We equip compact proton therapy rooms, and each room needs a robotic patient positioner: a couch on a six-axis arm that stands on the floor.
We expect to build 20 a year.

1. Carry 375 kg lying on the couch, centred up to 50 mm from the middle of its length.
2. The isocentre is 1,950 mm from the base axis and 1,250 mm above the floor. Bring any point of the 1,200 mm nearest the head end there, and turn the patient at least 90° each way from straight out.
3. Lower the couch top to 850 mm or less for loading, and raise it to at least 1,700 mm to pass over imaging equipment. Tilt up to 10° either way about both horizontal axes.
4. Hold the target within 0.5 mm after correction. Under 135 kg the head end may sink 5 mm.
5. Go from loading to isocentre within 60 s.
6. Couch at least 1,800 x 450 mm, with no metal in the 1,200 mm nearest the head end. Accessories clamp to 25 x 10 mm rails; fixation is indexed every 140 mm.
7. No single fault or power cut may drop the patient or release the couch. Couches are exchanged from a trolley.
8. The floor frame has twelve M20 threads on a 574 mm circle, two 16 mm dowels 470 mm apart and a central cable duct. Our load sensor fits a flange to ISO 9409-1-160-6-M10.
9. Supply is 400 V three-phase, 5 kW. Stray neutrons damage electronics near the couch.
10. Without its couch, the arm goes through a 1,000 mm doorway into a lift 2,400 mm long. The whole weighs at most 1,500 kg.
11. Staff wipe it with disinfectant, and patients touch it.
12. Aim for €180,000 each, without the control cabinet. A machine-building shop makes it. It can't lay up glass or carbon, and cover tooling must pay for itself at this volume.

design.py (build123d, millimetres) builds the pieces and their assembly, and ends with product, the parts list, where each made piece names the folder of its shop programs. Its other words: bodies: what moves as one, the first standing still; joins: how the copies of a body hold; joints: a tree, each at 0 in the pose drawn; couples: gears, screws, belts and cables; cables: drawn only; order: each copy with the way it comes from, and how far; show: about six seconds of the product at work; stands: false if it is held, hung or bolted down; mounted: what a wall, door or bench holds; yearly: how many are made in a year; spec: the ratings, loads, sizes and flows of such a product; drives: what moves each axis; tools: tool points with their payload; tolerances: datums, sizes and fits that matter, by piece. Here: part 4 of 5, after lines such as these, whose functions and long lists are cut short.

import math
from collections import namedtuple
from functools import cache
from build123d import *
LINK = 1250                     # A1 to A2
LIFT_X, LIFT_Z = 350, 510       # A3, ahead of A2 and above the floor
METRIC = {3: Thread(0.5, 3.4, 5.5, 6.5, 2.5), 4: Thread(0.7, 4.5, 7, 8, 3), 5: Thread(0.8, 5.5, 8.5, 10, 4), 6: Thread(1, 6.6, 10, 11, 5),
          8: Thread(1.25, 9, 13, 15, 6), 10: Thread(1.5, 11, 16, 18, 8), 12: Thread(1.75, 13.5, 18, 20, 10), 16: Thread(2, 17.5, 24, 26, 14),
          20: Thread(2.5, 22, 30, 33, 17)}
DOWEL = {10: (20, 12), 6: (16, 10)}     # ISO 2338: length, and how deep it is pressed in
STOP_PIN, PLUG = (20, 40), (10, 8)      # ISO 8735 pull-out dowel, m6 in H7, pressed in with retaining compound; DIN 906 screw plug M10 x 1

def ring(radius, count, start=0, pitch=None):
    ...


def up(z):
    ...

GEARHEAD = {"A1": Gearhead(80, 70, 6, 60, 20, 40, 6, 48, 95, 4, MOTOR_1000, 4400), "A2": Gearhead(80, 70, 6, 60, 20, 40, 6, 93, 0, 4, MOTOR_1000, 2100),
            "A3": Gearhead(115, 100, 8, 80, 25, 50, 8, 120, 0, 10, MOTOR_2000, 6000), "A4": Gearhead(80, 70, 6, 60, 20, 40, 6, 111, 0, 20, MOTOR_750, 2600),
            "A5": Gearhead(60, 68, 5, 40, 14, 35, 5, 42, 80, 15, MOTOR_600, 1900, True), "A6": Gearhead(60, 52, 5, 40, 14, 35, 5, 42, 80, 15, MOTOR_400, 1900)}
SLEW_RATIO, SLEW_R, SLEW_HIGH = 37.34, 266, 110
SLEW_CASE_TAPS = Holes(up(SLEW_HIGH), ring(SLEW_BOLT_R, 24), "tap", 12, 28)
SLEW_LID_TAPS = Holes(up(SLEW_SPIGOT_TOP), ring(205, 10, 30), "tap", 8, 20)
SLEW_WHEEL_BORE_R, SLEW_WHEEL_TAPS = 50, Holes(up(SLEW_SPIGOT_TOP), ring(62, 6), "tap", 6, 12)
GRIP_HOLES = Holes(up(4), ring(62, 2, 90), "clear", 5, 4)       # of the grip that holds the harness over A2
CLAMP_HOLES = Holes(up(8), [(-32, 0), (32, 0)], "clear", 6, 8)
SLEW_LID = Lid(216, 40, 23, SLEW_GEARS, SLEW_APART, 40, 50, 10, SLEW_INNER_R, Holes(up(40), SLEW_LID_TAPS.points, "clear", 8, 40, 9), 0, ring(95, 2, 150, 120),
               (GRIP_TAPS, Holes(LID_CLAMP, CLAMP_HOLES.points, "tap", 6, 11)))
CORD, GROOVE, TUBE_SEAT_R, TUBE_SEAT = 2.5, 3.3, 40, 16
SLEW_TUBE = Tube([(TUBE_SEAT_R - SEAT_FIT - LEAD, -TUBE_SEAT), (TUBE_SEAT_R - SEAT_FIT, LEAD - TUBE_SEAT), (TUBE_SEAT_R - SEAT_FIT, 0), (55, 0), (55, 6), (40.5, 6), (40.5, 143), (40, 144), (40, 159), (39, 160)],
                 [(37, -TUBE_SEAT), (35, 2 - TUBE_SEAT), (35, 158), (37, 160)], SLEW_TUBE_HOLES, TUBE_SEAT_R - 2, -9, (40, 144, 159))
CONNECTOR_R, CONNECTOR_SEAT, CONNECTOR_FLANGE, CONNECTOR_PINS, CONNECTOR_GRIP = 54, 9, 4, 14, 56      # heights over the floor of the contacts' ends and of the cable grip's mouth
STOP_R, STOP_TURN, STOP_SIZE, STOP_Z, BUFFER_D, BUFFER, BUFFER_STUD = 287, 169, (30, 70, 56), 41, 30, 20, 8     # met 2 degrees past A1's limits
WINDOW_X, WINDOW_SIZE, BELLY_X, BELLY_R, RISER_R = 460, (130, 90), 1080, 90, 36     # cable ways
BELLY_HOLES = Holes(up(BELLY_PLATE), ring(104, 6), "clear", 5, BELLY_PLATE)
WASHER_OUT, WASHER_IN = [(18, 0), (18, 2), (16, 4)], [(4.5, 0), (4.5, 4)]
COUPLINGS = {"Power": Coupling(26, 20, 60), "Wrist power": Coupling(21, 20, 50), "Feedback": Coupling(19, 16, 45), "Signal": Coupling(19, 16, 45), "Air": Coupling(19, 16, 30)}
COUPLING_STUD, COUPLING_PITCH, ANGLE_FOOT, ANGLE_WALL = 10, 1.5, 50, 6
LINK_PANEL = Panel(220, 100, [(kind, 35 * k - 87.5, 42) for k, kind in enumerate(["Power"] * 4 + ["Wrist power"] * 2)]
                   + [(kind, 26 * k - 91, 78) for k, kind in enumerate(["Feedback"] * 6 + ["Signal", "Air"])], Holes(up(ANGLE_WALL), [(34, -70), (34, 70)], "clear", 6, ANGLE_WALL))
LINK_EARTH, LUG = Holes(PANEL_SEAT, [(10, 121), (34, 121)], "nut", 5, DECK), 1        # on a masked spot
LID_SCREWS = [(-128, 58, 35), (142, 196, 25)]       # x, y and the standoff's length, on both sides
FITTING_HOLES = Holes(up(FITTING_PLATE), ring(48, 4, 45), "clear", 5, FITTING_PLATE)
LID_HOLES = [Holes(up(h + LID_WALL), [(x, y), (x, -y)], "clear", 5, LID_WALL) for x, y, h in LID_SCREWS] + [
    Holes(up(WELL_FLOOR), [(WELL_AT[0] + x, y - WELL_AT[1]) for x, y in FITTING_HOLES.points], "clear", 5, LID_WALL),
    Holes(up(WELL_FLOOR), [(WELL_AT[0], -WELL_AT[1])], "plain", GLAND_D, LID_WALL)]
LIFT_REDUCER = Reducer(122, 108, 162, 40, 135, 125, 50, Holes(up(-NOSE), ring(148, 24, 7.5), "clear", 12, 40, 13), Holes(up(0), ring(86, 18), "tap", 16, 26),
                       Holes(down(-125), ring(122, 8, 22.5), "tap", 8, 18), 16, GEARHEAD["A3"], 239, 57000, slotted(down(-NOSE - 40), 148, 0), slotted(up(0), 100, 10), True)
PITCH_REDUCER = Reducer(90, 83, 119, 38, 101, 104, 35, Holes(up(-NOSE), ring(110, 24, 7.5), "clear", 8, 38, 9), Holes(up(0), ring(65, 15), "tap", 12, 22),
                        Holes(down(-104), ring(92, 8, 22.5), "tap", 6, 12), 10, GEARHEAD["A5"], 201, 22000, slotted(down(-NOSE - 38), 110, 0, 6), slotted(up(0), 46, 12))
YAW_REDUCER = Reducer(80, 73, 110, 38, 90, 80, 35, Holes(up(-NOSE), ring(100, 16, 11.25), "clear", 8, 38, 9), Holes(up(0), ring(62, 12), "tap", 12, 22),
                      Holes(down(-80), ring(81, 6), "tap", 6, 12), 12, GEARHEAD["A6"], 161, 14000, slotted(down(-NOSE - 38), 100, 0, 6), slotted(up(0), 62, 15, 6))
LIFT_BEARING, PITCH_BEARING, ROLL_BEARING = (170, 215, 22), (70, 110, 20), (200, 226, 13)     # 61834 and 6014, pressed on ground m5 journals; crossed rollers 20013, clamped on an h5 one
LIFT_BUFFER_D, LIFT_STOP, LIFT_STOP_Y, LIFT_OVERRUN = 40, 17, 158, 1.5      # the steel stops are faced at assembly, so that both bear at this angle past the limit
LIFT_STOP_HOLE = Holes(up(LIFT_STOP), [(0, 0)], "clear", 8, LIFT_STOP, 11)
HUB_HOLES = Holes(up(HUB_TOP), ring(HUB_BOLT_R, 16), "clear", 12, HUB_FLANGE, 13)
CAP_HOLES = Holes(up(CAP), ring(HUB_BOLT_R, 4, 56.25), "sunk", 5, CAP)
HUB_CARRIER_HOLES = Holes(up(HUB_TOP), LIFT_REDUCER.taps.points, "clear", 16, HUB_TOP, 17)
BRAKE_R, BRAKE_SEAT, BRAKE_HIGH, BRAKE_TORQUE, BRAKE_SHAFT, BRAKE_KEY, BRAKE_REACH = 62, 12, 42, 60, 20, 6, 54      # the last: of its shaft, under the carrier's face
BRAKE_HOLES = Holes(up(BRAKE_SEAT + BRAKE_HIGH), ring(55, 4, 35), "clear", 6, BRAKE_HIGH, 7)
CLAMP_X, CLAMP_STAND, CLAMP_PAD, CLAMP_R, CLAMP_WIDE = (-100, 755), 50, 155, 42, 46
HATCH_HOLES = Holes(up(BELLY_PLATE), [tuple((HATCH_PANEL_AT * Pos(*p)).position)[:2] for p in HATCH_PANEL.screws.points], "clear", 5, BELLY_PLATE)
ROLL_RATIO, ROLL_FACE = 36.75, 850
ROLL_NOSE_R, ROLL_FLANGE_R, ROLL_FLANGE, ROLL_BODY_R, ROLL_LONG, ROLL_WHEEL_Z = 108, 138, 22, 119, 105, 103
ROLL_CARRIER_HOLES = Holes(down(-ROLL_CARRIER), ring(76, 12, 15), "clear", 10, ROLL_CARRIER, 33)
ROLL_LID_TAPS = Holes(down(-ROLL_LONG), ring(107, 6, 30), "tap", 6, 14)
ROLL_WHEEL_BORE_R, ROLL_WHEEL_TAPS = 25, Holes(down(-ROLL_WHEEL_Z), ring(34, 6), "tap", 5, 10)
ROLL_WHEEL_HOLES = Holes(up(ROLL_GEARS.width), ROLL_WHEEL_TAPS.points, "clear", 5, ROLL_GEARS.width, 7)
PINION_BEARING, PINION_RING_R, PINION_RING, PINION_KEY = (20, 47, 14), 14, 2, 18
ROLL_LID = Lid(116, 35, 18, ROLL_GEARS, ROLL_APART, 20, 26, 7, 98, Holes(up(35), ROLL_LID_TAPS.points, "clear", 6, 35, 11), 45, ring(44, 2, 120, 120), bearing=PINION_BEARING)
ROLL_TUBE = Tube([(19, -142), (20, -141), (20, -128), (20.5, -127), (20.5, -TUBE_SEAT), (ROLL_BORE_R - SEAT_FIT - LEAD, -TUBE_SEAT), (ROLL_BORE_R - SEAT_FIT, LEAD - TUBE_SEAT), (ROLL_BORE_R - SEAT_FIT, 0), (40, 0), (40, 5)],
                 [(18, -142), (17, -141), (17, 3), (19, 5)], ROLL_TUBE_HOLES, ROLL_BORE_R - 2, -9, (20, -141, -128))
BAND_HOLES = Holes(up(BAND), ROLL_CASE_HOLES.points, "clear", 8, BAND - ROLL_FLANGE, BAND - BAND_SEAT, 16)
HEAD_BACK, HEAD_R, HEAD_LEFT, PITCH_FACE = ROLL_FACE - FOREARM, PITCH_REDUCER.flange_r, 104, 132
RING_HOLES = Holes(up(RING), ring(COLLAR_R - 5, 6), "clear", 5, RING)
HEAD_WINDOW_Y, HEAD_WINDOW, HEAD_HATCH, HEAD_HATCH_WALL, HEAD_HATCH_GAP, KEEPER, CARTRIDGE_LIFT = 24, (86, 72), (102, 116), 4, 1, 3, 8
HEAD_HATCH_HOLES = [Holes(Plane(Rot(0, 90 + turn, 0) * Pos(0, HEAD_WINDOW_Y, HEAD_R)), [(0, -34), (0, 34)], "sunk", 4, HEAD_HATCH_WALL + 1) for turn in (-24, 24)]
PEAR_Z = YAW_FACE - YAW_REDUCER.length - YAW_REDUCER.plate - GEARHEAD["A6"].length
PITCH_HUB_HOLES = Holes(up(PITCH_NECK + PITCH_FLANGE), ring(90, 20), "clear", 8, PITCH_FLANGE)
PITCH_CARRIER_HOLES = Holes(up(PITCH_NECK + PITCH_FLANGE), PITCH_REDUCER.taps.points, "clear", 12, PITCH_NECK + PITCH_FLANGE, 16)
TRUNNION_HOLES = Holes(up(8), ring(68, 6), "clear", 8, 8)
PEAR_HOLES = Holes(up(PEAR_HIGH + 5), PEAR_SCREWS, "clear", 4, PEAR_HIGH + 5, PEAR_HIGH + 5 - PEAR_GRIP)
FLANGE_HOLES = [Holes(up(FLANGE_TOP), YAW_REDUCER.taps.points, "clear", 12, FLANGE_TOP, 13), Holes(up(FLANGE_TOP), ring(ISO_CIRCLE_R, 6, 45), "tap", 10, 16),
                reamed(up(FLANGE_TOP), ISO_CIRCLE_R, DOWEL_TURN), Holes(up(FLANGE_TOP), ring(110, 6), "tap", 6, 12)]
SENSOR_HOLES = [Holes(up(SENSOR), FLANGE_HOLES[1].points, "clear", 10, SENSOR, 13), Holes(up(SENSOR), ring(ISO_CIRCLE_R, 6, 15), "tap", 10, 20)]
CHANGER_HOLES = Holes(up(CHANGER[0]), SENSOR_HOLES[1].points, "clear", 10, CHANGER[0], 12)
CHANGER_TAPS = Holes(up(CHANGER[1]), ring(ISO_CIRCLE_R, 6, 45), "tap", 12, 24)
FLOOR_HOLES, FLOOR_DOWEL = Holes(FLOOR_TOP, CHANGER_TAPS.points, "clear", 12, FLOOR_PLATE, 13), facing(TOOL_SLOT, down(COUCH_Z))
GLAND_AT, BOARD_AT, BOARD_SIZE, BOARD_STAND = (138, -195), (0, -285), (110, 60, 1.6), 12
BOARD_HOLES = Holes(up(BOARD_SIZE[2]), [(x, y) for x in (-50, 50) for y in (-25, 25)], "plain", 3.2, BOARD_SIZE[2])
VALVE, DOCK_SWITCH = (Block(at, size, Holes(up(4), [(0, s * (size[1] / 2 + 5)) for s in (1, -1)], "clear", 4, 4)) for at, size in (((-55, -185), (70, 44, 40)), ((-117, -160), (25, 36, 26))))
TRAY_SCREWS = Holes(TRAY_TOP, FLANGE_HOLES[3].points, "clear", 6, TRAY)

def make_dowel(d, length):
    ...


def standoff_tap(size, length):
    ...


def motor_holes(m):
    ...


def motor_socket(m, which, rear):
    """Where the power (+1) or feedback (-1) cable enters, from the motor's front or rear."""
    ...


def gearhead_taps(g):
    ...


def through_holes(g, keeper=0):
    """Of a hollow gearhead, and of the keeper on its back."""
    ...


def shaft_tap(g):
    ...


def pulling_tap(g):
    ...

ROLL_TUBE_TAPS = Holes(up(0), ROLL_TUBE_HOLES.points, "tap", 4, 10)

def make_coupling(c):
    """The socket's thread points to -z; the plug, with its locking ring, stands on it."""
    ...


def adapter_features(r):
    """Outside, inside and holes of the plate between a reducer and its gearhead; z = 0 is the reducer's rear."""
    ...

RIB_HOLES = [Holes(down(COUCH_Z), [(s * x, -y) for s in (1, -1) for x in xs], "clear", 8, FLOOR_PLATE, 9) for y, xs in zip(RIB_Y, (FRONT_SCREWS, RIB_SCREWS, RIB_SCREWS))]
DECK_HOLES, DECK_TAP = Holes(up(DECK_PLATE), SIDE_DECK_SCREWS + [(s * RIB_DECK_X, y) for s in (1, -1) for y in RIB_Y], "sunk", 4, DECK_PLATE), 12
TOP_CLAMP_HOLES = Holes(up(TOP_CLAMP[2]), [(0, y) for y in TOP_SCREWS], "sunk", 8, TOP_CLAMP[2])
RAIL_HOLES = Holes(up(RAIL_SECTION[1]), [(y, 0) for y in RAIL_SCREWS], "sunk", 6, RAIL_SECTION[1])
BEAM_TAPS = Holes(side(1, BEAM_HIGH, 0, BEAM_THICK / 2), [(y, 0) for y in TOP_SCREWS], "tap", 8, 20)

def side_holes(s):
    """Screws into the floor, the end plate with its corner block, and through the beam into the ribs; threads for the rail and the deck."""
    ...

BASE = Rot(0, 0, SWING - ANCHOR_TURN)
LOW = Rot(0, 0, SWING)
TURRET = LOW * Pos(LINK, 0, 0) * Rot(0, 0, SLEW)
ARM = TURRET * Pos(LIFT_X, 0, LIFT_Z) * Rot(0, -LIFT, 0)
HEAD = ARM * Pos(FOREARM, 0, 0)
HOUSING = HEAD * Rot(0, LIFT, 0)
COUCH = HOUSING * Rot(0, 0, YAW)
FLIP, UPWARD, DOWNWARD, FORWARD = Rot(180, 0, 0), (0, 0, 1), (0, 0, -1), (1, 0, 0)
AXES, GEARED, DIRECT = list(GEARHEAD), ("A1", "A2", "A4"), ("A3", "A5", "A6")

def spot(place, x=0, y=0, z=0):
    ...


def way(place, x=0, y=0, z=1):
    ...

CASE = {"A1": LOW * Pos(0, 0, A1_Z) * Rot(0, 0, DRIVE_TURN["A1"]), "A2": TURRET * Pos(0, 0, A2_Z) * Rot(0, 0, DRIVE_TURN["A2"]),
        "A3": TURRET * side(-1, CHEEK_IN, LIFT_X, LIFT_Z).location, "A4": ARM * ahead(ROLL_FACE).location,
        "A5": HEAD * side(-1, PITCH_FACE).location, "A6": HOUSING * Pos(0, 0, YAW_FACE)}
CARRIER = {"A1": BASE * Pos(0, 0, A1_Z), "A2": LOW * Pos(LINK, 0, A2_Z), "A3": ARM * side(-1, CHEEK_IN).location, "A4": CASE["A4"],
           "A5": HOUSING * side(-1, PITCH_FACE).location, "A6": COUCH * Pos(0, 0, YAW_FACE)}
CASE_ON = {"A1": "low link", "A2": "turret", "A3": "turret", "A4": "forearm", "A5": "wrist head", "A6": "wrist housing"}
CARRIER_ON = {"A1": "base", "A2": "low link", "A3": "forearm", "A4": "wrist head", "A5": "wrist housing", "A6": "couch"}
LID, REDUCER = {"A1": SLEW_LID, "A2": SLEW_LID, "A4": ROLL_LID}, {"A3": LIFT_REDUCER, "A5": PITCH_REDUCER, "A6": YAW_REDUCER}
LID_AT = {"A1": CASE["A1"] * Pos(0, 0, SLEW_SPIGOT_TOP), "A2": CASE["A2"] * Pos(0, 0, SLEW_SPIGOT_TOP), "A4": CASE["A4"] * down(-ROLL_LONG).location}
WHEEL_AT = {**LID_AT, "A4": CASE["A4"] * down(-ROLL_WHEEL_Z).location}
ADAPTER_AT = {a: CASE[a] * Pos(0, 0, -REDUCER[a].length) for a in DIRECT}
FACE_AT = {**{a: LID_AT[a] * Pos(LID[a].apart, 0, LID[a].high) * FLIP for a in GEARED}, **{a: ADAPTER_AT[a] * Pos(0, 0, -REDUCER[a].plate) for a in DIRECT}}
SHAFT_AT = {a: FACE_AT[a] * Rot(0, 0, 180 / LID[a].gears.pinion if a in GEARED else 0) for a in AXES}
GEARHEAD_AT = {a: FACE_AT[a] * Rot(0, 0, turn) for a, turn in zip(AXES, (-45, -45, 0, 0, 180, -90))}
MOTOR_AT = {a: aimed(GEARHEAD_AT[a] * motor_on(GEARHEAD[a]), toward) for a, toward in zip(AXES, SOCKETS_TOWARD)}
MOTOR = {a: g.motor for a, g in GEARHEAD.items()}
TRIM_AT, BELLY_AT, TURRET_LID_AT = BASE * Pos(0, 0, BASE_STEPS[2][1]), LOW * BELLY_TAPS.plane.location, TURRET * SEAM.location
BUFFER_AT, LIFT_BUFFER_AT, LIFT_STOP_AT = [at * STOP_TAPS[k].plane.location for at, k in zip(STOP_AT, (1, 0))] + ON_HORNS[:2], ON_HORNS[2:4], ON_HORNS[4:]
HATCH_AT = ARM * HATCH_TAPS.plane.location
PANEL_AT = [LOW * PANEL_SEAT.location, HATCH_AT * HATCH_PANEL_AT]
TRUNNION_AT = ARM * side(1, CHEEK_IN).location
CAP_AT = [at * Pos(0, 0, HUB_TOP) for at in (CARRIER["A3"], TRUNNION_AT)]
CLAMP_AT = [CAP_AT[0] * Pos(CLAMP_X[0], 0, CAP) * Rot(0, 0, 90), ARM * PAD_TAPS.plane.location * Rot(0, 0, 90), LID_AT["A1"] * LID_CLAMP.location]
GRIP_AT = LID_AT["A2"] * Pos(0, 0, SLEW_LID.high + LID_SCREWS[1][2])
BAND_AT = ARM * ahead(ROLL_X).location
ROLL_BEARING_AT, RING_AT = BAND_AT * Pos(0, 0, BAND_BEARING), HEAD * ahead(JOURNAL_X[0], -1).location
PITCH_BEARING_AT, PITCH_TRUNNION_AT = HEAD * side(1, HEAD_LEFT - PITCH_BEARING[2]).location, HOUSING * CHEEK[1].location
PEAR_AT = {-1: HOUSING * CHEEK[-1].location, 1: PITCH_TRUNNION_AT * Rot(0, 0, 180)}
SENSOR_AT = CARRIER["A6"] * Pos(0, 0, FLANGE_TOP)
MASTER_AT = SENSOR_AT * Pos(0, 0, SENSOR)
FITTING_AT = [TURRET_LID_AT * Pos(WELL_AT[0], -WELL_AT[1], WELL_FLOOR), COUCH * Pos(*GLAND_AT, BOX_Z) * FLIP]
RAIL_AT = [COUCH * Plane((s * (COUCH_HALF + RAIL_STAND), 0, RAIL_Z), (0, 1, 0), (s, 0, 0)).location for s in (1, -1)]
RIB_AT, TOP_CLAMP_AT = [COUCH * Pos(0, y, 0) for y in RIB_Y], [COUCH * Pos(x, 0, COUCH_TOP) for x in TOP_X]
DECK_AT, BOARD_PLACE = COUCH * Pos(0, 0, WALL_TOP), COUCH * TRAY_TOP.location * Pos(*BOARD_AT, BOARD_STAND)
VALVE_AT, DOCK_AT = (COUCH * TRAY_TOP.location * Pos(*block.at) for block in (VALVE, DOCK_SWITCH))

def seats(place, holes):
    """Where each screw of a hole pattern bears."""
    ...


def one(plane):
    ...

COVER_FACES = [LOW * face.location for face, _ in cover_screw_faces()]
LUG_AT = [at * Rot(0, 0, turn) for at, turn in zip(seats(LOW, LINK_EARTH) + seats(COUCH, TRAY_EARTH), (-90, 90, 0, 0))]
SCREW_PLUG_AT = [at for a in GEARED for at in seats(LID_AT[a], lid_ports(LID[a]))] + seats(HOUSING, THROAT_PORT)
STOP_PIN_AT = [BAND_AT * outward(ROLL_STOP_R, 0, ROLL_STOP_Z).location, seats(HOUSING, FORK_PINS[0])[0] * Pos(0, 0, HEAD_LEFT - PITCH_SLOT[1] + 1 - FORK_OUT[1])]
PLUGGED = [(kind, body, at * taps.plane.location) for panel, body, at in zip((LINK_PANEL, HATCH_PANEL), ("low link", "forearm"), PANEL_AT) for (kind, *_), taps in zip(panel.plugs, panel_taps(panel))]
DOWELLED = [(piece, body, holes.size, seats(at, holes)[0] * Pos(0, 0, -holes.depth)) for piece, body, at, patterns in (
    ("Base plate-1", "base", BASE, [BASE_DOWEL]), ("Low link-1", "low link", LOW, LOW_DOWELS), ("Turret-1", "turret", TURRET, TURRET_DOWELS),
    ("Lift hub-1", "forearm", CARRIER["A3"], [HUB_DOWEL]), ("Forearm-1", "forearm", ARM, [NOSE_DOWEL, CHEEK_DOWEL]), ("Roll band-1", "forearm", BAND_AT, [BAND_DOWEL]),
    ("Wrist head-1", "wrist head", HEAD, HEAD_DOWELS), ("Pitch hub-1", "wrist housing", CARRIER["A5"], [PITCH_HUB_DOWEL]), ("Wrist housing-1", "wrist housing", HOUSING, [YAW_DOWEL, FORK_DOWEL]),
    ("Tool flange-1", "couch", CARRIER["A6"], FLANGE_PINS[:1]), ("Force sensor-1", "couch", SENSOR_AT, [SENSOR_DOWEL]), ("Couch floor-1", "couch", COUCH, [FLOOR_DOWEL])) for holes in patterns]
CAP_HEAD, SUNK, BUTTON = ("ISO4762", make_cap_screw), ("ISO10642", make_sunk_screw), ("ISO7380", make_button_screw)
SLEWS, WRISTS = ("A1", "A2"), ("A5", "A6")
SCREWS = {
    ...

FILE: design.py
    "Wrist motor screw": (CAP_HEAD, 5, 14, [(CASE_ON[a], seats(MOTOR_AT[a] * Pos(0, 0, -MOTOR[a].flange) * FLIP, motor_holes(MOTOR[a]))) for a in WRISTS]),
    "Belly screw, thread lock": (BUTTON, 5, 10, [("low link", seats(BELLY_AT, BELLY_HOLES)), ("forearm", seats(HATCH_AT, BELLY_HOLES)), ("forearm", seats(HATCH_AT, HATCH_HOLES))]),
    "Panel screw": (CAP_HEAD, 6, 16, [("low link", seats(PANEL_AT[0], LINK_PANEL.screws))]),
    "Cover screw": (BUTTON, 8, 20, [("low link", seats(at, one(up(WASHER_OUT[-1][1])))) for at in COVER_FACES[:2]]),
    "Cover tail screw": (BUTTON, 6, 16, [("low link", [at]) for at in COVER_FACES[2:]]),
    "Lift stop screw, thread lock": (CAP_HEAD, 8, 20, [("turret", seats(at, LIFT_STOP_HOLE)) for at in LIFT_STOP_AT]),
    "Lift gearhead screw": (CAP_HEAD, 8, 16, [("turret", seats(ADAPTER_AT["A3"], adapter_features(LIFT_REDUCER)[3]))]),
    "Lift adapter screw": (CAP_HEAD, 8, 30, [("turret", seats(ADAPTER_AT["A3"], adapter_features(LIFT_REDUCER)[2]))]),
    "Lift reducer screw": (CAP_HEAD, 12, 50, [("turret", seats(CASE["A3"], LIFT_REDUCER.bolts))]),
    "Lift carrier screw": (CAP_HEAD, 16, 60, [("forearm", seats(CARRIER["A3"], HUB_CARRIER_HOLES))]),
    "Cheek screw, thread lock": (CAP_HEAD, 12, 35, [("forearm", seats(at, HUB_HOLES)) for at in (CARRIER["A3"], TRUNNION_AT)]),
    "Brake screw, thread lock": (CAP_HEAD, 6, 45, [("forearm", seats(CARRIER["A3"], BRAKE_HOLES))]),
    "Cap screw": (SUNK, 5, 20, [("forearm", seats(at, CAP_HOLES)) for at in CAP_AT]),
    "Clamp screw": (CAP_HEAD, 6, 16, [(body, seats(at, CLAMP_HOLES)) for body, at in zip(("forearm", "forearm", "low link"), CLAMP_AT)]),
    "Grip screw": (CAP_HEAD, 5, 12, [("turret", seats(GRIP_AT, GRIP_HOLES))]),
    "Turret lid screw": (BUTTON, 5, 12, [("turret", [p for holes in LID_HOLES[:2] for p in seats(TURRET_LID_AT, holes)])]),
    "Fitting screw": (CAP_HEAD, 5, 16, [(body, seats(at, FITTING_HOLES)) for body, at in zip(("turret", "couch"), FITTING_AT)]),
    "Roll carrier screw": (CAP_HEAD, 10, 70, [("wrist head", seats(CARRIER["A4"], ROLL_CARRIER_HOLES))]),
    "Roll wheel screw, thread lock": (CAP_HEAD, 5, 16, [("A4 input", seats(WHEEL_AT["A4"], ROLL_WHEEL_HOLES))]),
    "Roll lid screw": (CAP_HEAD, 6, 35, [("forearm", seats(LID_AT["A4"], ROLL_LID.screws))]),
    "Band screw": (CAP_HEAD, 8, 70, [("forearm", seats(BAND_AT, BAND_HOLES))]),
    "Clamp ring screw, thread lock": (CAP_HEAD, 5, 12, [("wrist head", seats(RING_AT, RING_HOLES))]),
    "Pitch gearhead screw": (CAP_HEAD, 5, 90, [("wrist head", seats(GEARHEAD_AT["A5"], through_holes(GEARHEAD["A5"], KEEPER)))]),
    "Head hatch screw": (SUNK, 4, 12, [("wrist head", seats(HEAD, holes)) for holes in HEAD_HATCH_HOLES]),
    "Yaw gearhead screw": (CAP_HEAD, 5, 16, [("wrist housing", seats(ADAPTER_AT["A6"], adapter_features(YAW_REDUCER)[3]))]),
    "Wrist adapter screw": (CAP_HEAD, 6, 20, [(CASE_ON[a], seats(ADAPTER_AT[a], adapter_features(REDUCER[a])[2])) for a in WRISTS]),
    "Wrist reducer screw": (CAP_HEAD, 8, 45, [(CASE_ON[a], seats(CASE[a], REDUCER[a].bolts)) for a in WRISTS]),
    "Pitch carrier screw": (CAP_HEAD, 12, 45, [("wrist housing", seats(CARRIER["A5"], PITCH_CARRIER_HOLES))]),
    "Pitch hub screw": (CAP_HEAD, 8, 30, [("wrist housing", seats(CARRIER["A5"], PITCH_HUB_HOLES)), ("wrist housing", seats(PITCH_TRUNNION_AT, TRUNNION_HOLES))]),
    "Wrist cover screw": (CAP_HEAD, 4, 20, [("wrist housing", seats(PEAR_AT[s], PEAR_HOLES)) for s in (-1, 1)]),
    "Flange screw, thread lock": (CAP_HEAD, 12, 25, [("couch", seats(CARRIER["A6"], FLANGE_HOLES[0]))]),
    "Tray screw": (CAP_HEAD, 6, 25, [("couch", seats(COUCH, TRAY_SCREWS))]),
    "Valve screw": (CAP_HEAD, 4, 10, [("couch", seats(VALVE_AT, VALVE.holes) + seats(DOCK_AT, DOCK_SWITCH.holes))]),
    "Sensor screw": (CAP_HEAD, 10, 45, [("couch", seats(SENSOR_AT, SENSOR_HOLES[0]))]),
    "Changer screw": (CAP_HEAD, 10, 40, [("couch", seats(MASTER_AT, CHANGER_HOLES))]),
    "Couch floor screw": (CAP_HEAD, 12, 30, [("couch", seats(COUCH, FLOOR_HOLES))]),
    "Couch side screw": (SUNK, 8, 30, [("couch", seats(COUCH, side_holes(s)[0])) for s in (1, -1)]),
    "Couch end screw": (SUNK, 5, 25, [("couch", seats(COUCH, side_holes(s)[1])) for s in (1, -1)]),
    "Beam screw": (SUNK, 10, 70, [("couch", seats(COUCH, side_holes(s)[2])) for s in (1, -1)]),
    "Rib screw": (CAP_HEAD, 8, 35, [("couch", seats(COUCH, holes)) for holes in RIB_HOLES]),
    "Rail screw": (SUNK, 6, 30, [("couch", seats(at, RAIL_HOLES)) for at in RAIL_AT]),
    "Deck screw": (SUNK, 4, 16, [("couch", seats(DECK_AT, DECK_HOLES))]),
    "Couch top screw": (SUNK, 8, 50, [("couch", [p for at in TOP_CLAMP_AT for p in seats(at, TOP_CLAMP_HOLES)])]),
    "Earth screw, thread lock": (CAP_HEAD, 5, 12, [(body, [at * Pos(0, 0, LUG) for at in lugs]) for body, lugs in (("low link", LUG_AT[:2]), ("couch", LUG_AT[2:]))]),
    "Board screw": (CAP_HEAD, 3, 6, [("couch", seats(BOARD_PLACE, BOARD_HOLES))]),
}


def screws(name):
    (_, make), size, length, sets = SCREWS[name]
    return [at * make(size, length) for _, places in sets for at in places]


# ================================================================ pieces, bodies, order and cables
WHITE, DARK, BLACK = "#f1f1ee paint", "#33363d paint", "#17181b paint"
IRON, ALUMINIUM = "ductile iron", "aluminium 6061-T6"
MADE = {"Base plate": ("structural steel S355", "#b9bcc0 paint"), "Trim ring": ("stainless steel 304", "#d9dadb paint"), "Stop block": ("steel C45", "blackened steel"),
        "Low link": (IRON, DARK), "Link cover": ("ABS", WHITE), "Nose cover": ("ABS", WHITE), "Belly plate": ("steel DC01", DARK), "Cover washer": ("stainless steel 303", "stainless steel"),
        "Turret": (IRON, WHITE), "Turret lid": ("ABS", WHITE), "Forearm": (IRON, WHITE), "Lift hub": ("steel C45", "blackened steel"), "Lift trunnion": ("steel C45", "blackened steel"),
        "Right cap": (ALUMINIUM, WHITE), "Left cap": (ALUMINIUM, WHITE), "Roll band": ("steel C45", DARK), "Wrist head": (IRON, WHITE), "Wrist housing": (IRON, WHITE),
        "Pitch hub": ("steel C45", "blackened steel"), "Pitch trunnion": ("steel C45", "blackened steel"), "Wrist cover": ("PA12", WHITE),
        "Slew cable tube": ("steel C45", "steel"), "Slew wheel": ("alloy steel 42CrMo4", "steel"), "Slew pinion": ("case-hardening steel 16MnCr5", "steel"), "Slew gear lid": (ALUMINIUM, "aluminium"),
        "Roll cable tube": ("steel C45", "steel"), "Roll wheel": ("alloy steel 42CrMo4", "steel"), "Roll pinion": ("case-hardening steel 16MnCr5", "steel"), "Roll gear lid": (ALUMINIUM, "aluminium"),
        "Lift adapter": (ALUMINIUM, "aluminium"), "Pitch adapter": (ALUMINIUM, "aluminium"), "Yaw adapter": (ALUMINIUM, "aluminium"), "Tool flange": ("steel C45", "nickel"),
        "Couch floor": (ALUMINIUM, BLACK), "Right couch side": (ALUMINIUM, BLACK), "Left couch side": (ALUMINIUM, BLACK), "Couch end": (ALUMINIUM, BLACK), "Couch front": (ALUMINIUM, BLACK),
        "Couch deck": (ALUMINIUM, "#2b2d31 paint"), "Corner block": (ALUMINIUM, "aluminium"), "Service tray": (ALUMINIUM, BLACK), "Side rail": (ALUMINIUM, "aluminium"),
        "Rail spacer": (ALUMINIUM, "aluminium"), "Changer shroud": ("PA12", BLACK), "Interface box": ("PA12", BLACK), "Interface board": ("FR4", "green plastic"),
        "Forearm hatch": ("steel DC01", WHITE), "Link panel": ("aluminium 6063-T6", "aluminium"), "Hatch panel": ("aluminium 6063-T6", "aluminium"),
        "Lift stop": ("steel C45", "blackened steel"), "Clamp ring": ("structural steel S355", "blackened steel"), "Shaft keeper": ("stainless steel 304", "stainless steel"), "Head hatch": ("PA12", WHITE),
        "Couch rib": (ALUMINIUM, "aluminium"), "Top clamp": (ALUMINIUM, BLACK)}
REDUCER_GRAMS = {"A1": 145000, "A2": 145000, "A4": 27000, **{a: r.grams for a, r in REDUCER.items()}}
REDUCER_TAPS = {**{a: ([SLEW_CASE_TAPS, SLEW_LID_TAPS], [], [SLEW_WHEEL_TAPS]) for a in SLEWS}, "A4": ([ROLL_LID_TAPS], [ROLL_TUBE_TAPS], [ROLL_WHEEL_TAPS]),
                **{a: ([r.rear], [r.taps], []) for a, r in REDUCER.items()}}
RATIO = {"A1": SLEW_RATIO, "A2": SLEW_RATIO, "A4": ROLL_RATIO, **{a: r.ratio for a, r in REDUCER.items()}}
# Outside diameter, torque rated for 6,000 hours at 15 rpm, limit for starting and stopping, and the main bearings' running moment (twice that in an emergency stop).
FRAMES = {"A1": (2 * SLEW_R, 3120, 7800, 30000), "A2": (2 * SLEW_R, 3120, 7800, 30000), "A3": (2 * LIFT_REDUCER.flange_r, 4900, 12250, 11000), "A4": (2 * ROLL_FLANGE_R, 1260, 3150, 4500),
          "A5": (2 * PITCH_REDUCER.flange_r, 1600, 4000, 4000), "A6": (2 * YAW_REDUCER.flange_r, 1225, 3060, 3430)}
RATED_SPEED, LIFE_POWER = 90, 0.3       # degrees a second; for the same life, torque goes with this power of the speed
PLANETARY, RIGHT_ANGLE, SPUR, CYCLOIDAL = 0.95, 0.93, 0.98, 0.85        # efficiencies
SPEED = {"A1": 6, "A2": 10, "A3": 5, "A4": 6, "A5": 5, "A6": 7}         # degrees a second, estimated


def threads(*patterns):
    return [{"male": False, "d": h.size, "pitch": METRIC[h.size].pitch, "from": spot(at), "to": spot(at, 0, 0, -h.depth)} for h in patterns for at in seats(Location(), h)]


def bought(name, finish, material, grams, *taps, stud=None, fine=0):
    male = [{"male": True, "d": stud[0], "pitch": fine or METRIC[stud[0]].pitch, "from": [0, 0, 0], "to": [0, 0, -stud[1]]}] if stud else []
    return {"bought": name, "finish": finish, "material": material, "grams": round(grams), **({"threads": threads(*taps) + male} if taps or stud else {})}


def drive_pieces(a):
    g, m, grams, (across, torque, limit, moment) = GEARHEAD[a], MOTOR[a], REDUCER_GRAMS[a], FRAMES[a]
    reducer = f"{'hollow ' * (a in GEARED)}cycloidal reducer {across} across, {RATIO[a]}:1, {torque} N m at 15 rpm, {limit} N m start and stop, main bearings {moment} N m, sealed{', through input' * (a == 'A3')}"
    gearbox = f"{'right-angle bevel' if g.arm else 'planetary'} gearbox size {g.d}, {g.ratio}:1{', hollow keyed output' * g.hollow}"
    motor = f"AC servo motor {m.watts} W {m.torque} N m 3000 rpm, 24 V brake {m.holding} N m, two-channel absolute encoder, thermal protector"
    return {**{f"{a} reducer {part}": bought(reducer, finish, "steel", grams * share, *taps)
               for part, finish, share, taps in zip(("case", "carrier", "input"), ("#6b6e73 paint", "steel", "steel"), (0.5, 0.48, 0.02), REDUCER_TAPS[a])},
            f"{a} gearhead case": bought(gearbox, "aluminium", "steel", 0.8 * g.grams, *gearhead_taps(g)),
            f"{a} gearhead output": bought(gearbox, "steel", "steel", 0.16 * g.grams, *([shaft_tap(g)] if a in GEARED else [])),
            f"{a} gearhead input": bought(gearbox, "steel", "steel", 0.04 * g.grams),
            **{f"{a} motor {part}": bought(motor, finish, "steel", m.grams * share)
               for part, finish, share in (("stator", "black paint", 0.53), ("rotor", "steel", 0.24), ("brake", "#45484d paint", 0.19), ("encoder", "#c0281e plastic", 0.04))}}


CHANGER_NAME = "pneumatic tool changer, 500 kg, spring-locked, with lock switch, two contacts that close when its halves part, and earth contact"
BRAKE_NAME = f"permanent-magnet safety brake with keyed shaft, {BRAKE_TORQUE} N m, released by 24 V 26 W"
FITTING_NAME = "flanged conduit fitting NW36 with cable gland"
COUPLING_NAMES = {"Power": ("M23 motor connector, 8 poles 630 V 20 A", 190), "Wrist power": ("M17 motor connector, 6 poles 630 V 14 A", 110), "Feedback": ("M12 screened connector, 8 poles 30 V 2 A", 45),
                  "Signal": ("M12 screened connector, 12 poles 30 V 1.5 A", 45)}
BOUGHT = {**{f"{kind} coupling": bought(f"{name}, panel socket and plug, keyed", "nickel", "brass", grams, stud=(COUPLINGS[kind].thread, COUPLING_STUD), fine=COUPLING_PITCH) for kind, (name, grams) in COUPLING_NAMES.items()},
          "Air coupling": bought("bulkhead push-in union for 6 mm tube", "nickel", "brass", 35, stud=(COUPLINGS["Air"].thread, COUPLING_STUD), fine=COUPLING_PITCH),
          # The couch's top and beams come from a maker of radiotherapy couches, who sells them as inserts and support beams.
          "Couch top": bought("radiotherapy couch top insert, carbon skins on foam, 530 wide, indexed at 140", "#2b2d31 plastic", "carbon fibre", 6800),
          "Couch beam": bought("radiotherapy couch support beam, carbon lattice, with sleeves and thread inserts", "#17181b plastic", "carbon fibre", 2900, BEAM_TAPS),
          **{name: bought(f"polyurethane buffer {d} x {BUFFER}, M{BUFFER_STUD} stud", "black rubber", "rubber", grams, stud=(BUFFER_STUD, BUFFER_STUD))
             for name, d, grams in (("Stop buffer", BUFFER_D, 25), ("Lift buffer", LIFT_BUFFER_D, 45))},
          "Base connector": bought("round hybrid flange connector, shell 48, keyed, 630 V 20 A power, screened signal and air contacts, with cable grip", "nickel", "aluminium", 650),
          "Safety brake case": bought(BRAKE_NAME, "#45484d paint", "steel", 2600), "Safety brake rotor": bought(BRAKE_NAME, "steel", "steel", 550),
          "Plug-in shaft": bought("keyed shaft 14 h7 x 107 with DIN 6885 key, one end tapped M5", "steel", "steel", 135, pulling_tap(GEARHEAD["A5"])),
          **{name: bought(f"hexagon standoff M{size} x {length}, male-female", "nickel", "brass", 0.02 * size ** 2 * length, standoff_tap(size, length), stud=(size, 1.6 * size))
             for name, size, length in (("Long standoff", 5, LID_SCREWS[0][2]), ("Short standoff", 5, LID_SCREWS[1][2]), ("Board standoff", 3, BOARD_STAND))},
          "Hose fitting": bought(FITTING_NAME, "black plastic", "PA6", 60), "Fitting flange": bought(FITTING_NAME, "aluminium", "aluminium", 50),
          "Hose clamp": bought("split dress-pack clamp NW36 with rubber insert", "black plastic", "PA6", 220),
          "Harness grip": bought("split flanged cable grip with rubber insert, 36 to 42", "black plastic", "PA6", 90),
          "Fitting nut": {"bought": "ISO7040 M5"}, "Flange dowel": {"bought": "ISO2338 10x20"}, "Dowel": {"bought": "ISO2338 10x20"}, "Small dowel": {"bought": "ISO2338 6x16"}, "Box screw": {"bought": "TAPPING 4.8x25"},
          "Stop pin": bought("hardened and ground pull-out dowel ISO 8735 {} m6 x {}".format(*STOP_PIN), "steel", "steel", 88),
          "Screw plug": bought("screw plug DIN 906 M10 x 1, coated with sealant", "zinc steel", "steel", 3, stud=PLUG, fine=1),
          **{f"{name} O-ring": {"bought": f"ORING {2 * t.groove_r}x{CORD}"} for name, t in (("Slew", SLEW_TUBE), ("Roll", ROLL_TUBE))},
          "Pinion washer": bought("large washer ISO 7093 M8", "zinc steel", "steel", 6),
          "Pinion ring": bought(f"support washer DIN 988 S {PINION_BEARING[0]} x {2 * PINION_RING_R} x {PINION_RING}", "steel", "steel", 5),
          "Pinion key": bought("parallel key DIN 6885 B {0} x {0} x {1}".format(GEARHEAD["A4"].key, PINION_KEY), "steel", "steel", 5),
          **{f"{name} bearing {part} ring": bought(f"{kind}, {sizes[0]} x {sizes[1]} x {sizes[2]}", "steel", "steel", grams / 2)
             for name, kind, sizes, grams in (("Lift", "ball bearing 61834-2RS C3", LIFT_BEARING, 1650), ("Pitch", "ball bearing 6014-2RS C3", PITCH_BEARING, 620),
                                              ("Roll", "sealed crossed roller bearing 20013", ROLL_BEARING, 710), ("Pinion", "ball bearing 6204-2RS", PINION_BEARING, 106)) for part in ("outer", "inner")},
          **{f"{name} seal": bought(f"radial shaft seal {2 * lid.tube_r} x {2 * lid.seal_r} x {lid.seal_high}", "black rubber", "rubber NBR", lid.tube_r) for name, lid in (("Slew", SLEW_LID), ("Roll", ROLL_LID))},
          "Force sensor": bought("six-axis force-torque sensor 16 kN, 4 kN m, 24 V 3 W, RS-485", "steel", "stainless steel", 8500, SENSOR_HOLES[1]),
          "Changer master half": bought(CHANGER_NAME, "aluminium", "aluminium", 5200), "Changer tool half": bought(CHANGER_NAME, "aluminium", "aluminium", 3300, CHANGER_TAPS),
          "Release valve": bought("double 3/2 safety valve, two in series, spring return, spools monitored, two coils 24 V 1.5 W, 10 bar", "aluminium", "aluminium", 380),
          "Dock switch": bought("coded magnetic safety switch, two channels, 24 V 0.4 A, assured to 10 mm", "#c0281e plastic", "PBT", 55),
          "Earth lug": bought("crimp ring terminal M5 for 2.5 mm2, toothed", "nickel", "copper", 2),
          "Status lamp": bought("snap-in panel lamp 16 mm, white LED, 24 V 20 mA", "white plastic", "PC", 8),
          **{name: {"bought": f"{kind[0]} M{size}x{length}"} for name, (kind, size, length, _) in SCREWS.items()},
          **{name: piece for a in AXES for name, piece in drive_pieces(a).items()}}


def copies(name, count, first=1):
    return [f"{name}-{k}" for k in range(first, first + count)]


def unit(a, what):
    return [f"{a} {what} {part}-1" for part in {"reducer": ("case", "carrier", "input"), "gearhead": ("case", "output", "input"), "motor": ("stator", "rotor", "brake", "encoder")}[what]]


def screw_set(name, k):
    sets = SCREWS[name][3]
    return copies(name, len(sets[k][1]), 1 + sum(len(places) for _, places in sets[:k]))


GEAR_SET = {"A1": ("Slew", 1), "A2": ("Slew", 2), "A4": ("Roll", 1)}
ADAPTERS = {"A3": "Lift adapter-1", "A5": "Pitch adapter-1", "A6": "Yaw adapter-1"}


def gear(a, what):
    return "{0} {2}-{1}".format(*GEAR_SET[a], what)


def lid_plugs(a):
    return copies("Screw plug", 2, 2 * GEARED.index(a) + 1)


def numbered(kinds):
    """The copies' names for a list of pieces that repeat."""
    return [f"{kind}-{kinds[:k + 1].count(kind)}" for k, kind in enumerate(kinds)]


DOWEL_NAMES, PLUG_NAMES = numbered([{10: "Dowel", 6: "Small dowel"}[d] for _, _, d, _ in DOWELLED]), numbered([f"{kind} coupling" for kind, _, _ in PLUGGED])
REAMED_TOGETHER = {"Lift hub-1": DOWEL_NAMES[7], "Pitch hub-1": DOWEL_NAMES[13]}      # these go through a hub's flange into the cheek


def dowels(d):
    return [at * make_dowel(d, DOWEL[d][0]) for _, _, size, at in DOWELLED if size == d]


def couplings(kind):
    return [at * make_coupling(COUPLINGS[kind]) for name, _, at in PLUGGED if name == kind]


def body_lists():
    bodies = {"base": [],
              "low link": ["Low link-1", "Link cover-1", "Nose cover-1", "Belly plate-1", *copies("Cover washer", 2), "Hose clamp-3", "Link panel-1", *copies("Earth lug", 2)],
              "turret": ["Turret-1", "Turret lid-1", *copies("Long standoff", 2), *copies("Short standoff", 4), "Harness grip-1", "Hose fitting-1", "Fitting flange-1", *copies("Fitting nut", 4),
                         "Lift bearing outer ring-1", *copies("Stop buffer", 2, 3), *copies("Lift buffer", 2), *copies("Lift stop", 2)],
              "forearm": ["Forearm-1", "Lift hub-1", "Lift trunnion-1", "Right cap-1", "Left cap-1", "Lift bearing inner ring-1", "Roll band-1", *copies("Hose clamp", 2),
                          "Roll bearing outer ring-1", "Pinion bearing outer ring-1", "Stop pin-1", "Forearm hatch-1", "Hatch panel-1", "Safety brake case-1"],
              "wrist head": ["Wrist head-1", "Pitch bearing outer ring-1", "Roll bearing inner ring-1", "Clamp ring-1", "Shaft keeper-1", "Head hatch-1"],
              "wrist housing": ["Wrist housing-1", "Pitch hub-1", "Pitch trunnion-1", "Pitch bearing inner ring-1", *copies("Wrist cover", 2), "Stop pin-2", "Screw plug-7"],
              "couch": [f"{name}-1" for name in ("Tool flange", "Flange dowel", "Service tray", "Changer shroud", "Interface box", "Interface board", "Status lamp", "Release valve", "Dock switch", "Force sensor",
                                                 "Changer master half", "Changer tool half", "Couch floor", "Right couch side", "Left couch side", "Couch end", "Couch front", "Couch deck", "Couch top")]
              + ["Hose fitting-2", "Fitting flange-2", *copies("Earth lug", 2, 3), *copies("Couch beam", 2), *copies("Corner block", 2), *copies("Side rail", 2), *copies("Rail spacer", 12),
                 *copies("Couch rib", 2), *copies("Top clamp", 2), *copies("Board standoff", 4), *copies("Box screw", 4)]}
    for name, (_, body, *_) in zip(DOWEL_NAMES + PLUG_NAMES, DOWELLED + PLUGGED):
        bodies[body].append(name)
    for a in AXES:
        (case, carrier, sun), (housing, output, sleeve), (stator, rotor, brake, encoder) = (unit(a, what) for what in ("reducer", "gearhead", "motor"))
        bodies[CASE_ON[a]] += [case, housing, stator, brake, encoder] + ([gear(a, "gear lid"), gear(a, "seal"), *lid_plugs(a)] if a in GEARED else [ADAPTERS[a]])
        bodies[CARRIER_ON[a]] += [carrier] + ([gear(a, "cable tube"), gear(a, "O-ring")] if a in GEARED else [])
        bodies[a + " input"] = [sun, gear(a, "wheel") if a in GEARED else output]
        if a in GEARED:
            bodies[a + " pinion"] = [output, gear(a, "pinion"), f"Pinion washer-{GEARED.index(a) + 1}"]
        bodies[a + " rotor"] = [rotor, sleeve]
    bodies["A3 input"].append("Safety brake rotor-1")
    bodies["A4 pinion"] += ["Pinion bearing inner ring-1", "Pinion ring-1", "Pinion key-1"]
    bodies["A5 input"].append("Plug-in shaft-1")
    for name, (*_, sets) in SCREWS.items():
        for k, (body, _) in enumerate(sets):
            bodies[body] += screw_set(name, k)
    return bodies


def hinge(name, on, moves, place, axis, limits=None):
    return {"name": name, "type": "hinge", "on": on, "moves": moves, "at": spot(place), "axis": way(place, *axis), **({"range": list(limits)} if limits else {})}

def drive_joints(a):
    return ([hinge(a + " input", CASE_ON[a], a + " input", CASE[a], (0, 0, 1))] + [hinge(a + " pinion", CASE_ON[a], a + " pinion", FACE_AT[a], (0, 0, 1))] * (a in GEARED)
            + [hinge(a + " rotor", CASE_ON[a], a + " rotor", MOTOR_AT[a], (0, 0, 1))])


def drive_couples(a):
    (_, carrier, sun), (_, output, sleeve) = unit(a, "reducer"), unit(a, "gearhead")
    couples = [{"follows": a + " input", "drive": a, "ratio": RATIO[a] * (1 if a in ("A3", "A4", "A5", "A6") else -1), "between": [sun, carrier], "unit": True}]
    if a in GEARED:
        same = Vector(way(CASE[a])).dot(Vector(way(FACE_AT[a])))
        couples.append({"follows": a + " pinion", "drive": a + " input", "ratio": -round(same) * LID[a].gears.wheel / LID[a].gears.pinion, "between": [gear(a, "pinion"), gear(a, "wheel")]})
    return couples + [{"follows": a + " rotor", "drive": couples[-1]["follows"], "ratio": GEARHEAD[a].ratio, "between": [sleeve, output], "unit": True}]


def drive(a):
    """Rated: what the motor gives through its gearing, within what the reducer bears for its rated life at this axis's low speed.
    Peak: three times the motor's, which the drive cuts off at the reducer's limit for starting and stopping."""
    g, (_, rated, limit, _) = GEARHEAD[a], FRAMES[a]
    spur = SPUR * LID[a].gears.wheel / LID[a].gears.pinion if a in GEARED else 1
    torque = g.motor.torque * g.ratio * (RIGHT_ANGLE if g.arm else PLANETARY) * spur * RATIO[a] * CYCLOIDAL
    lasting = rated * (RATED_SPEED / SPEED[a]) ** LIFE_POWER
    return {"joint": a, "by": unit(a, "motor")[:2], "rated": 10 * int(min(torque, lasting, limit) / 10), "peak": 10 * int(min(3 * torque, limit) / 10), "speed": SPEED[a], "brake": True}


def put(names, place, travel, *toward):
    return {"put": [names] if isinstance(names, str) else names, "from": way(place, *toward), "travel": travel}


def fix(name, k=0):
    """Drives one set of screws."""
    _, size, length, sets = SCREWS[name]
    return put(screw_set(name, k), sets[k][1][0], length + size + 10)


def bent(names, *moves):
    return {"put": names, "path": [[round(length * v, 3) for v in direction] for direction, length in moves]}


def group(name, steps, place, travel, *toward):
    return [{"group": name, "steps": steps}, put("@" + name, place, travel, *toward)]


def dowelled(piece):
    """A piece, and the dowels that are pressed into it at the bench."""
    return [{"put": [piece]}] + [put(name, at, 25) for name, (owner, _, _, at) in zip(DOWEL_NAMES, DOWELLED) if owner == piece and name not in REAMED_TOGETHER.values()]


def tube_steps(a):
    aside = [{"put": [gear(a, "cable tube")]}, put(gear(a, "O-ring"), CARRIER[a], 170 if a == "A4" else 15, 0, 0, -1)]
    return [*group(a + " tube", aside, CARRIER[a], 160), fix("Tube screw, thread lock", GEARED.index(a))]


def motor_steps(a):
    k = AXES.index(a)
    if a == "A1":       # it lies on the link, and is lowered behind its place
        return [bent(names, (way(MOTOR_AT[a], 0, 0, -1), back), (UPWARD, 200)) for names, back in ((unit(a, "motor"), 45), (screw_set("Motor screw", k), 215))]
    return [put(unit(a, "motor"), MOTOR_AT[a], 850 if a == "A4" else 300, 0, 0, -1), fix("Motor screw", k) if k < 4 else fix("Wrist motor screw", k - 4)]


def gear_steps(a):
    """The wheel goes on the reducer; lid, gearhead and pinion are built aside and set over it; the motor follows."""
    k, (name, number) = GEARED.index(a), GEAR_SET[a]
    gearhead = [put(unit(a, "gearhead"), LID_AT[a], 60)]
    if LID[a].bearing:
        shaft = [{"put": unit(a, "gearhead")}, put([f"Pinion bearing {part} ring-1" for part in ("inner", "outer")], FACE_AT[a], 50), put("Pinion ring-1", FACE_AT[a], 30), put("Pinion key-1", SHAFT_AT[a], 15, 1, 0, 0)]
        gearhead = group(a + " gearhead", shaft, LID_AT[a], 60)
    aside = [{"put": [gear(a, "gear lid")]}, put(gear(a, "seal"), LID_AT[a], 30), *gearhead, fix("Gearhead screw", k),
             put(gear(a, "pinion"), FACE_AT[a], 40), put(f"Pinion washer-{k + 1}", FACE_AT[a], 20), fix("Pinion screw, thread lock", k), put(lid_plugs(a), LID_AT[a], 20)]
    far = 950 if a == "A4" else 150     # through the forearm's fork
    return [put(gear(a, "wheel"), LID_AT[a], far), fix(f"{name} wheel screw, thread lock", number - 1), *group(a + " drive", aside, LID_AT[a], far), fix(f"{name} lid screw", number - 1), *motor_steps(a)]


def reducer_steps(a):
    """The reducer goes in with its adapter, and with its gearhead unless that is a hollow one."""
    name, k = ("Lift", 0) if a == "A3" else ("Wrist", WRISTS.index(a))
    if GEARHEAD[a].hollow:
        rear = [put(ADAPTERS[a], CASE[a], 20, 0, 0, -1)]
    else:
        aside = [{"put": [ADAPTERS[a]]}, put(unit(a, "gearhead"), CASE[a], 70, 0, 0, -1), fix(ADAPTERS[a].replace("adapter-1", "gearhead screw"))]
        rear = group(a + " gearhead", aside, CASE[a], 70, 0, 0, -1)
    steps = [{"put": unit(a, "reducer")}, *rear, fix(f"{name} adapter screw", k)]
    return [*group(a + " gearing", steps, CASE[a], 470), fix(f"{name} reducer screw", k)]


def cartridge_steps():
    """A5's motor and gearhead slide in through the head's window and drop on their pilot; shaft and screws follow through the left cheek."""
    left, aside = way(HEAD, 0, 1, 0), [{"put": unit("A5", "gearhead")}, *motor_steps("A5")]
    return [{"group": "A5 drive", "steps": aside}, bent(["@A5 drive"], (left, CARTRIDGE_LIFT), (way(HEAD, 1, 0, 0), 380)), put("Plug-in shaft-1", HEAD, 220, 0, 1, 0),
            put("Shaft keeper-1", HEAD, 110, 0, 1, 0), fix("Pitch gearhead screw"), put("Head hatch-1", HEAD, 40, 1, 0, 0), fix("Head hatch screw"), fix("Head hatch screw", 1)]


def trunnion_steps(name, place):
    """The bearing is pressed on at the bench, and goes in and out with its trunnion."""
    aside = [{"put": [f"{name} trunnion-1"]}, put([f"{name} bearing {part} ring-1" for part in ("inner", "outer")], place, 40, 0, 0, -1)]
    return group(name + " support", aside, place, 110)


def assembly_order():
    """The forearm takes its band and the wrist's head on the bench, while a straight driver reaches through its fork.
    A1's motor is changed under the link cover, A2's under the turret lid, A3's behind the left trunnion, A4's through the forearm's hatch and A6's under a wrist cover.
    A5's comes out as it goes in here, through the head's hatch, with the couch off and the left wrist cover and trunnion drawn back; its leads, unplugged under the forearm,
    follow it until its sockets show. No reducer is opened, and no link comes off."""
    on_link = len(LINK_PANEL.plugs)
    head = [*dowelled("Wrist head-1"), put([f"Roll bearing {part} ring-1" for part in ("inner", "outer")], BAND_AT, 110, 0, 0, -1), put("Clamp ring-1", RING_AT, 100), fix("Clamp ring screw, thread lock"),
            *reducer_steps("A5")]
    hatch = [{"put": ["Forearm hatch-1"]}, put("Hatch panel-1", PANEL_AT[1], 20), fix("Belly screw, thread lock", 2), put(PLUG_NAMES[on_link:], PLUGGED[-1][2], 20)]
    forearm = [*dowelled("Forearm-1"), put(unit("A4", "reducer"), BAND_AT, 80), *tube_steps("A4"), *group("band", dowelled("Roll band-1"), BAND_AT, 100), fix("Band screw"),
               *group("head", head, BAND_AT, 150), fix("Roll carrier screw"), put("Stop pin-1", STOP_PIN_AT[0], 50), *gear_steps("A4"), *group("hatch", hatch, HATCH_AT, 80), fix("Belly screw, thread lock", 1)]
    housing = [*dowelled("Wrist housing-1"), put("Screw plug-7", SCREW_PLUG_AT[-1], 20), *reducer_steps("A6"), *motor_steps("A6")]
    base = [*dowelled("Base plate-1"), put("Base connector-1", BASE, 70, 0, 0, -1), fix("Connector screw, thread lock")]
    turret = dowelled("Turret-1")
    for k in (0, 1):
        turret += [put(f"Stop buffer-{k + 3}", BUFFER_AT[k + 2], 12), put(f"Lift buffer-{k + 1}", LIFT_BUFFER_AT[k], 12), put(f"Lift stop-{k + 1}", LIFT_STOP_AT[k], 12), fix("Lift stop screw, thread lock", k)]
    floor = [*dowelled("Couch floor-1"), put(copies("Couch rib", 2), COUCH, 20), fix("Rib screw", 1), fix("Rib screw", 2)]
    lid = [{"put": ["Turret lid-1"]}, put(["Hose fitting-1", "Fitting flange-1"], TURRET_LID_AT, 70), fix("Fitting screw"), put(copies("Fitting nut", 4), TURRET_LID_AT, 60, 0, 0, -1)]
    box = [{"put": ["Interface box-1"]}, put("Status lamp-1", COUCH, 40, 0, -1, 0)]
    tray = [{"put": ["Service tray-1"]}, put(["Hose fitting-2", "Fitting flange-2"], FITTING_AT[1], 30), fix("Fitting screw", 1), put(copies("Board standoff", 4), COUCH, 20), put("Interface board-1", COUCH, 20), fix("Board screw"),
            put(["Release valve-1", "Dock switch-1"], COUCH, 20), fix("Valve screw"), put(copies("Earth lug", 2, 3), COUCH, 20), fix("Earth screw, thread lock", 1)]
    steps = [*group("base", base, BASE, 60), put("Trim ring-1", BASE, 60), fix("Trim screw"), put(copies("Stop block", 2), BASE, 60), fix("Stop screw"),
             *[put(f"Stop buffer-{k + 1}", BUFFER_AT[k], 12) for k in (0, 1)], *tube_steps("A1"), put(unit("A1", "reducer"), BASE, 200), fix("Slew carrier screw"),
             *group("link", [*dowelled("Low link-1"), put("Belly plate-1", BELLY_AT, 20), fix("Belly screw, thread lock")], BASE, 200), fix("Slew case screw"), *gear_steps("A1"),
             put("Hose clamp-3", BASE, 30), fix("Clamp screw", 2), put("Link panel-1", BASE, 30), fix("Panel screw"), put(copies("Earth lug", 2), BASE, 20), fix("Earth screw, thread lock"), put(PLUG_NAMES[:on_link], PLUGGED[0][2], 20),
             *tube_steps("A2"), put(unit("A2", "reducer"), BASE, 200), fix("Slew carrier screw", 1), *gear_steps("A2"),
             put(copies("Short standoff", 2, 3), BASE, 30), put("Harness grip-1", BASE, 30), fix("Grip screw"), put("Link cover-1", BASE, 620), put("Nose cover-1", LOW, 340, 1, 0, 0)]
    for k in (0, 1):
        steps += [put(f"Cover washer-{k + 1}", COVER_FACES[k], 20), fix("Cover screw", k), fix("Cover tail screw", k)]
    steps += [*group("turret", turret, BASE, 380), fix("Slew case screw", 1), *reducer_steps("A3"),
              put(copies("Long standoff", 2) + copies("Short standoff", 2), TURRET_LID_AT, 30), *group("lid", lid, TURRET_LID_AT, 120), fix("Turret lid screw"),
              *group("forearm", forearm, ARM, 460, 1, 0, 0), *group("lift hub", dowelled("Lift hub-1"), CAP_AT[0], 90), fix("Lift carrier screw"), fix("Cheek screw, thread lock"), put(REAMED_TOGETHER["Lift hub-1"], CAP_AT[0], 60),
              put(["Safety brake case-1", "Safety brake rotor-1"], CAP_AT[0], 110), fix("Brake screw, thread lock"), *motor_steps("A3"), *trunnion_steps("Lift", CAP_AT[1]), fix("Cheek screw, thread lock", 1),
              put("Right cap-1", CAP_AT[0], 30), fix("Cap screw"), put("Left cap-1", CAP_AT[1], 30), fix("Cap screw", 1), put(copies("Hose clamp", 2), CAP_AT[0], 30), fix("Clamp screw"), fix("Clamp screw", 1),
              *group("housing", housing, HOUSING, 260), *group("pitch hub", dowelled("Pitch hub-1"), PEAR_AT[-1], 60), fix("Pitch carrier screw"), fix("Pitch hub screw"), put(REAMED_TOGETHER["Pitch hub-1"], PEAR_AT[-1], 40),
              *cartridge_steps(), *trunnion_steps("Pitch", PEAR_AT[1]), fix("Pitch hub screw", 1), put("Stop pin-2", STOP_PIN_AT[1], 50),
              put("Wrist cover-1", PEAR_AT[-1], 50), fix("Wrist cover screw"), put("Wrist cover-2", PEAR_AT[1], 40), fix("Wrist cover screw", 1),
              *group("flange", dowelled("Tool flange-1"), COUCH, 80), fix("Flange screw, thread lock"), put("Flange dowel-1", COUCH, 30),
              put("Changer shroud-1", COUCH, 40), put(copies("Rail spacer", 6, 7), COUCH, 20), *group("tray", tray, COUCH, 150), fix("Tray screw"), *group("box", box, COUCH, 130, 0, -1, 0), put(copies("Box screw", 4), COUCH, 40, 0, 0, -1),
              *group("sensor", dowelled("Force sensor-1"), COUCH, 130), fix("Sensor screw"),
              put(["Changer master half-1", "Changer tool half-1"], COUCH, 90), fix("Changer screw"), *group("floor", floor, COUCH, 40), fix("Couch floor screw"),
              put("Couch front-1", COUCH, 30), fix("Rib screw")]
    for k, (s, name) in enumerate(((1, "Right"), (-1, "Left"))):
        steps += [put(f"{name} couch side-1", COUCH, 30, s, 0, 0), fix("Couch side screw", k), put(f"Couch beam-{k + 1}", COUCH, 100), fix("Beam screw", k),
                  put(copies("Rail spacer", 3, 3 * k + 1), RAIL_AT[k], 20), put(f"Side rail-{k + 1}", RAIL_AT[k], 20), fix("Rail screw", k)]
    return steps + [put("Couch end-1", COUCH, 30, 0, -1, 0), put(copies("Corner block", 2), COUCH, 110), fix("Couch end screw"), fix("Couch end screw", 1), put("Couch deck-1", COUCH, 30), fix("Deck screw"),
                    put("Couch top-1", COUCH, 30), put(copies("Top clamp", 2), COUCH, 20), fix("Couch top screw")]


FRAME = {"base": BASE, "low link": LOW, "turret": TURRET, "forearm": ARM, "wrist head": HEAD, "wrist housing": HOUSING, "couch": COUCH}
# Torsion cables for 360 degrees a metre. A1 twists a set of its own, plugged at both ends, over 480 between the base connector's grip and the clamp; A2 twists the harness between the panel and the grip.
# Centre lines as body, point and direction: from the base connector to the clamp, from the panel to the forearm, and from the hatch to the A6 motor
ON_LID = LOW.inverse() * CLAMP_AT[2]
RISER = [("base", (0, 0, CONNECTOR_PINS), UPWARD), ("base", (0, 0, CONNECTOR_GRIP), UPWARD), ("low link", (0, 0, 176), UPWARD), ("low link", (-50, 16, 223), (-1, 0.45, 0)),
         ("low link", (-88, 84, 218), (0.1, 1, 0)), ("low link", (-20, 136, 227), (1, 0.05, 0.1)),
         *[("low link", spot(ON_LID, 0, s * CLAMP_WIDE / 2, CLAMP_STAND), way(ON_LID, 0, -1, 0)) for s in (1, -1)]]
TRUNK = [("low link", (WINDOW_X + 8, 20, 180), (1, -0.1, -0.9)), ("low link", (700, 10, 125), FORWARD), ("low link", (LINK - 66, 0, 134), FORWARD),
         ("low link", (LINK, 0, 200), UPWARD), ("low link", (LINK, 0, 240), UPWARD), ("turret", (0, 0, 425), UPWARD), ("turret", (110, -22, 555), (1, 0, 0.7)),
         ("turret", (LIFT_X, -10, 622), FORWARD), ("turret", (505, 0, 582), (1, 0, -0.3)), ("forearm", (310, 0, 75), (1, 0, -0.6))]
# It bows out under the left wrist cover and in the throat, so that the A6 motor can be drawn out of the cheek as far as its sockets.
WRIST_WAY = [("forearm", (400, -70, 0), (1, 0.3, 0.5)), ("forearm", (560, 0, 6), FORWARD), ("forearm", (700, 0, 0), FORWARD), ("wrist head", (HEAD_BACK + 5, 0, 0), FORWARD),
             ("wrist head", (-235, 8, 43), FORWARD), ("wrist head", (-95, 14, 43), FORWARD), ("wrist head", (-34, 26, 45), (1, 0.6, 0)), ("wrist head", (-4, 62, 42), (0.25, 1, -0.55)), ("wrist head", (0, 88, 9), (0, 1, -0.6)),
             ("wrist housing", (0, 118, 0), (0, 1, 0)), ("wrist housing", (-32, 152, 19), (-1, 0, 0.58)), ("wrist housing", (-66, 150, 72), (0.2, 0, 1)), ("wrist housing", (-12, 150, 134), (0.5, 0, 1)),
             ("wrist housing", (0, 112, PEAR_Z), (0.1, -1, 0)), ("wrist housing", (52, 42, PEAR_Z), (1, -1, 0)), ("wrist housing", (66, -8, PEAR_Z), (-0.1, -1, 0))]
LEAVES = {"A2": 6, "A3": 7, "A4": len(TRUNK), "A5": len(TRUNK), "A6": len(TRUNK)}
HATCH_LOOP = [("forearm", (345, 125, -55), DOWNWARD)]       # slack for A3's range, and to lower the hatch
BRAKE_LOOP = [("forearm", (385, -80, 35), (0, -1, -0.2)), ("forearm", (290, -175, -10), (-1, -0.35, -0.2))]
LAY = ring(16, 11) + ring(6, 4)
POWER_D, FEEDBACK_D = {a: 7 if a in WRISTS else 8 for a in AXES}, 6


def station(body, point, direction, place=None):
    place = place or FRAME[body]
    return [body, spot(place, *point), way(place, *direction)]


def laid(lay, stations):
    """One cable's points in a bundle, which keeps its lay round each bend."""
    points, heading, aside = [], Vector(UPWARD), Vector(*lay)
    for body, point, direction in stations:
        turn = heading.cross(Vector(direction))
        if turn.length > 1e-6:
            aside = aside.rotate(Axis((0, 0, 0), turn), heading.get_angle(Vector(direction)))
        heading = Vector(direction)
        points.append([body, [round(v, 2) for v in Vector(point) + aside], direction])
    return points


def along(way_points, lay):
    return laid(lay, [station(*row) for row in way_points])


def at_plug(k, s, toward):
    """The end of a line at a coupling's plug (+1) or behind its socket (-1); toward is +1 if it arrives there."""
    kind, body, at = PLUGGED[k]
    return station(body, (0, 0, COUPLINGS[kind].long if s > 0 else -COUPLING_STUD), (0, 0, -s * toward), at)


def at_lug(k, body, toward):
    return station(body, (0, -18, 2.8), (0, toward, 0), LUG_AT[k])


def cable(d, finish, *through):
    return {"d": d, "finish": finish, "through": list(through)}


def motor_cables(a, which):
    """The power (+1) or feedback (-1) line: from the base connector to the link's panel, on to the motor, and for the wrist by way of the hatch."""
    n, rear = AXES.index(a), a in ("A1", "A4", "A5")
    lay, k = LAY[2 * n + (which < 0) + 3 * (a in WRISTS)], (n + 1) % 6 + 6 * (which < 0)
    end = station(CASE_ON[a], motor_socket(MOTOR[a], which, rear), (0, 0, 1 if rear else -1), MOTOR_AT[a])
    last = [[CASE_ON[a], [p - 30 * d for p, d in zip(end[1], end[2])], end[2]], end]
    runs = [[*along(RISER, lay), at_plug(k, 1, 1)], [at_plug(k, -1, -1)]]
    runs[1] += [station("low link", (400, -18, 224 - 10 * which), (0, -1, 0))] if a == "A1" else along(TRUNK[:LEAVES[a]] + HATCH_LOOP * (a in WRISTS), lay)
    if a in WRISTS:
        k = len(LINK_PANEL.plugs) + WRISTS.index(a) + 2 * (which < 0)
        runs[1].append(at_plug(k, -1, 1))
        runs.append([at_plug(k, 1, -1), *along(WRIST_WAY[:4] if a == "A5" else WRIST_WAY, lay)])
    runs[-1] += last
    return [cable(POWER_D[a] if which > 0 else FEEDBACK_D, "#e8731a plastic" if which > 0 else "#2f8f4e plastic", *run) for run in runs]
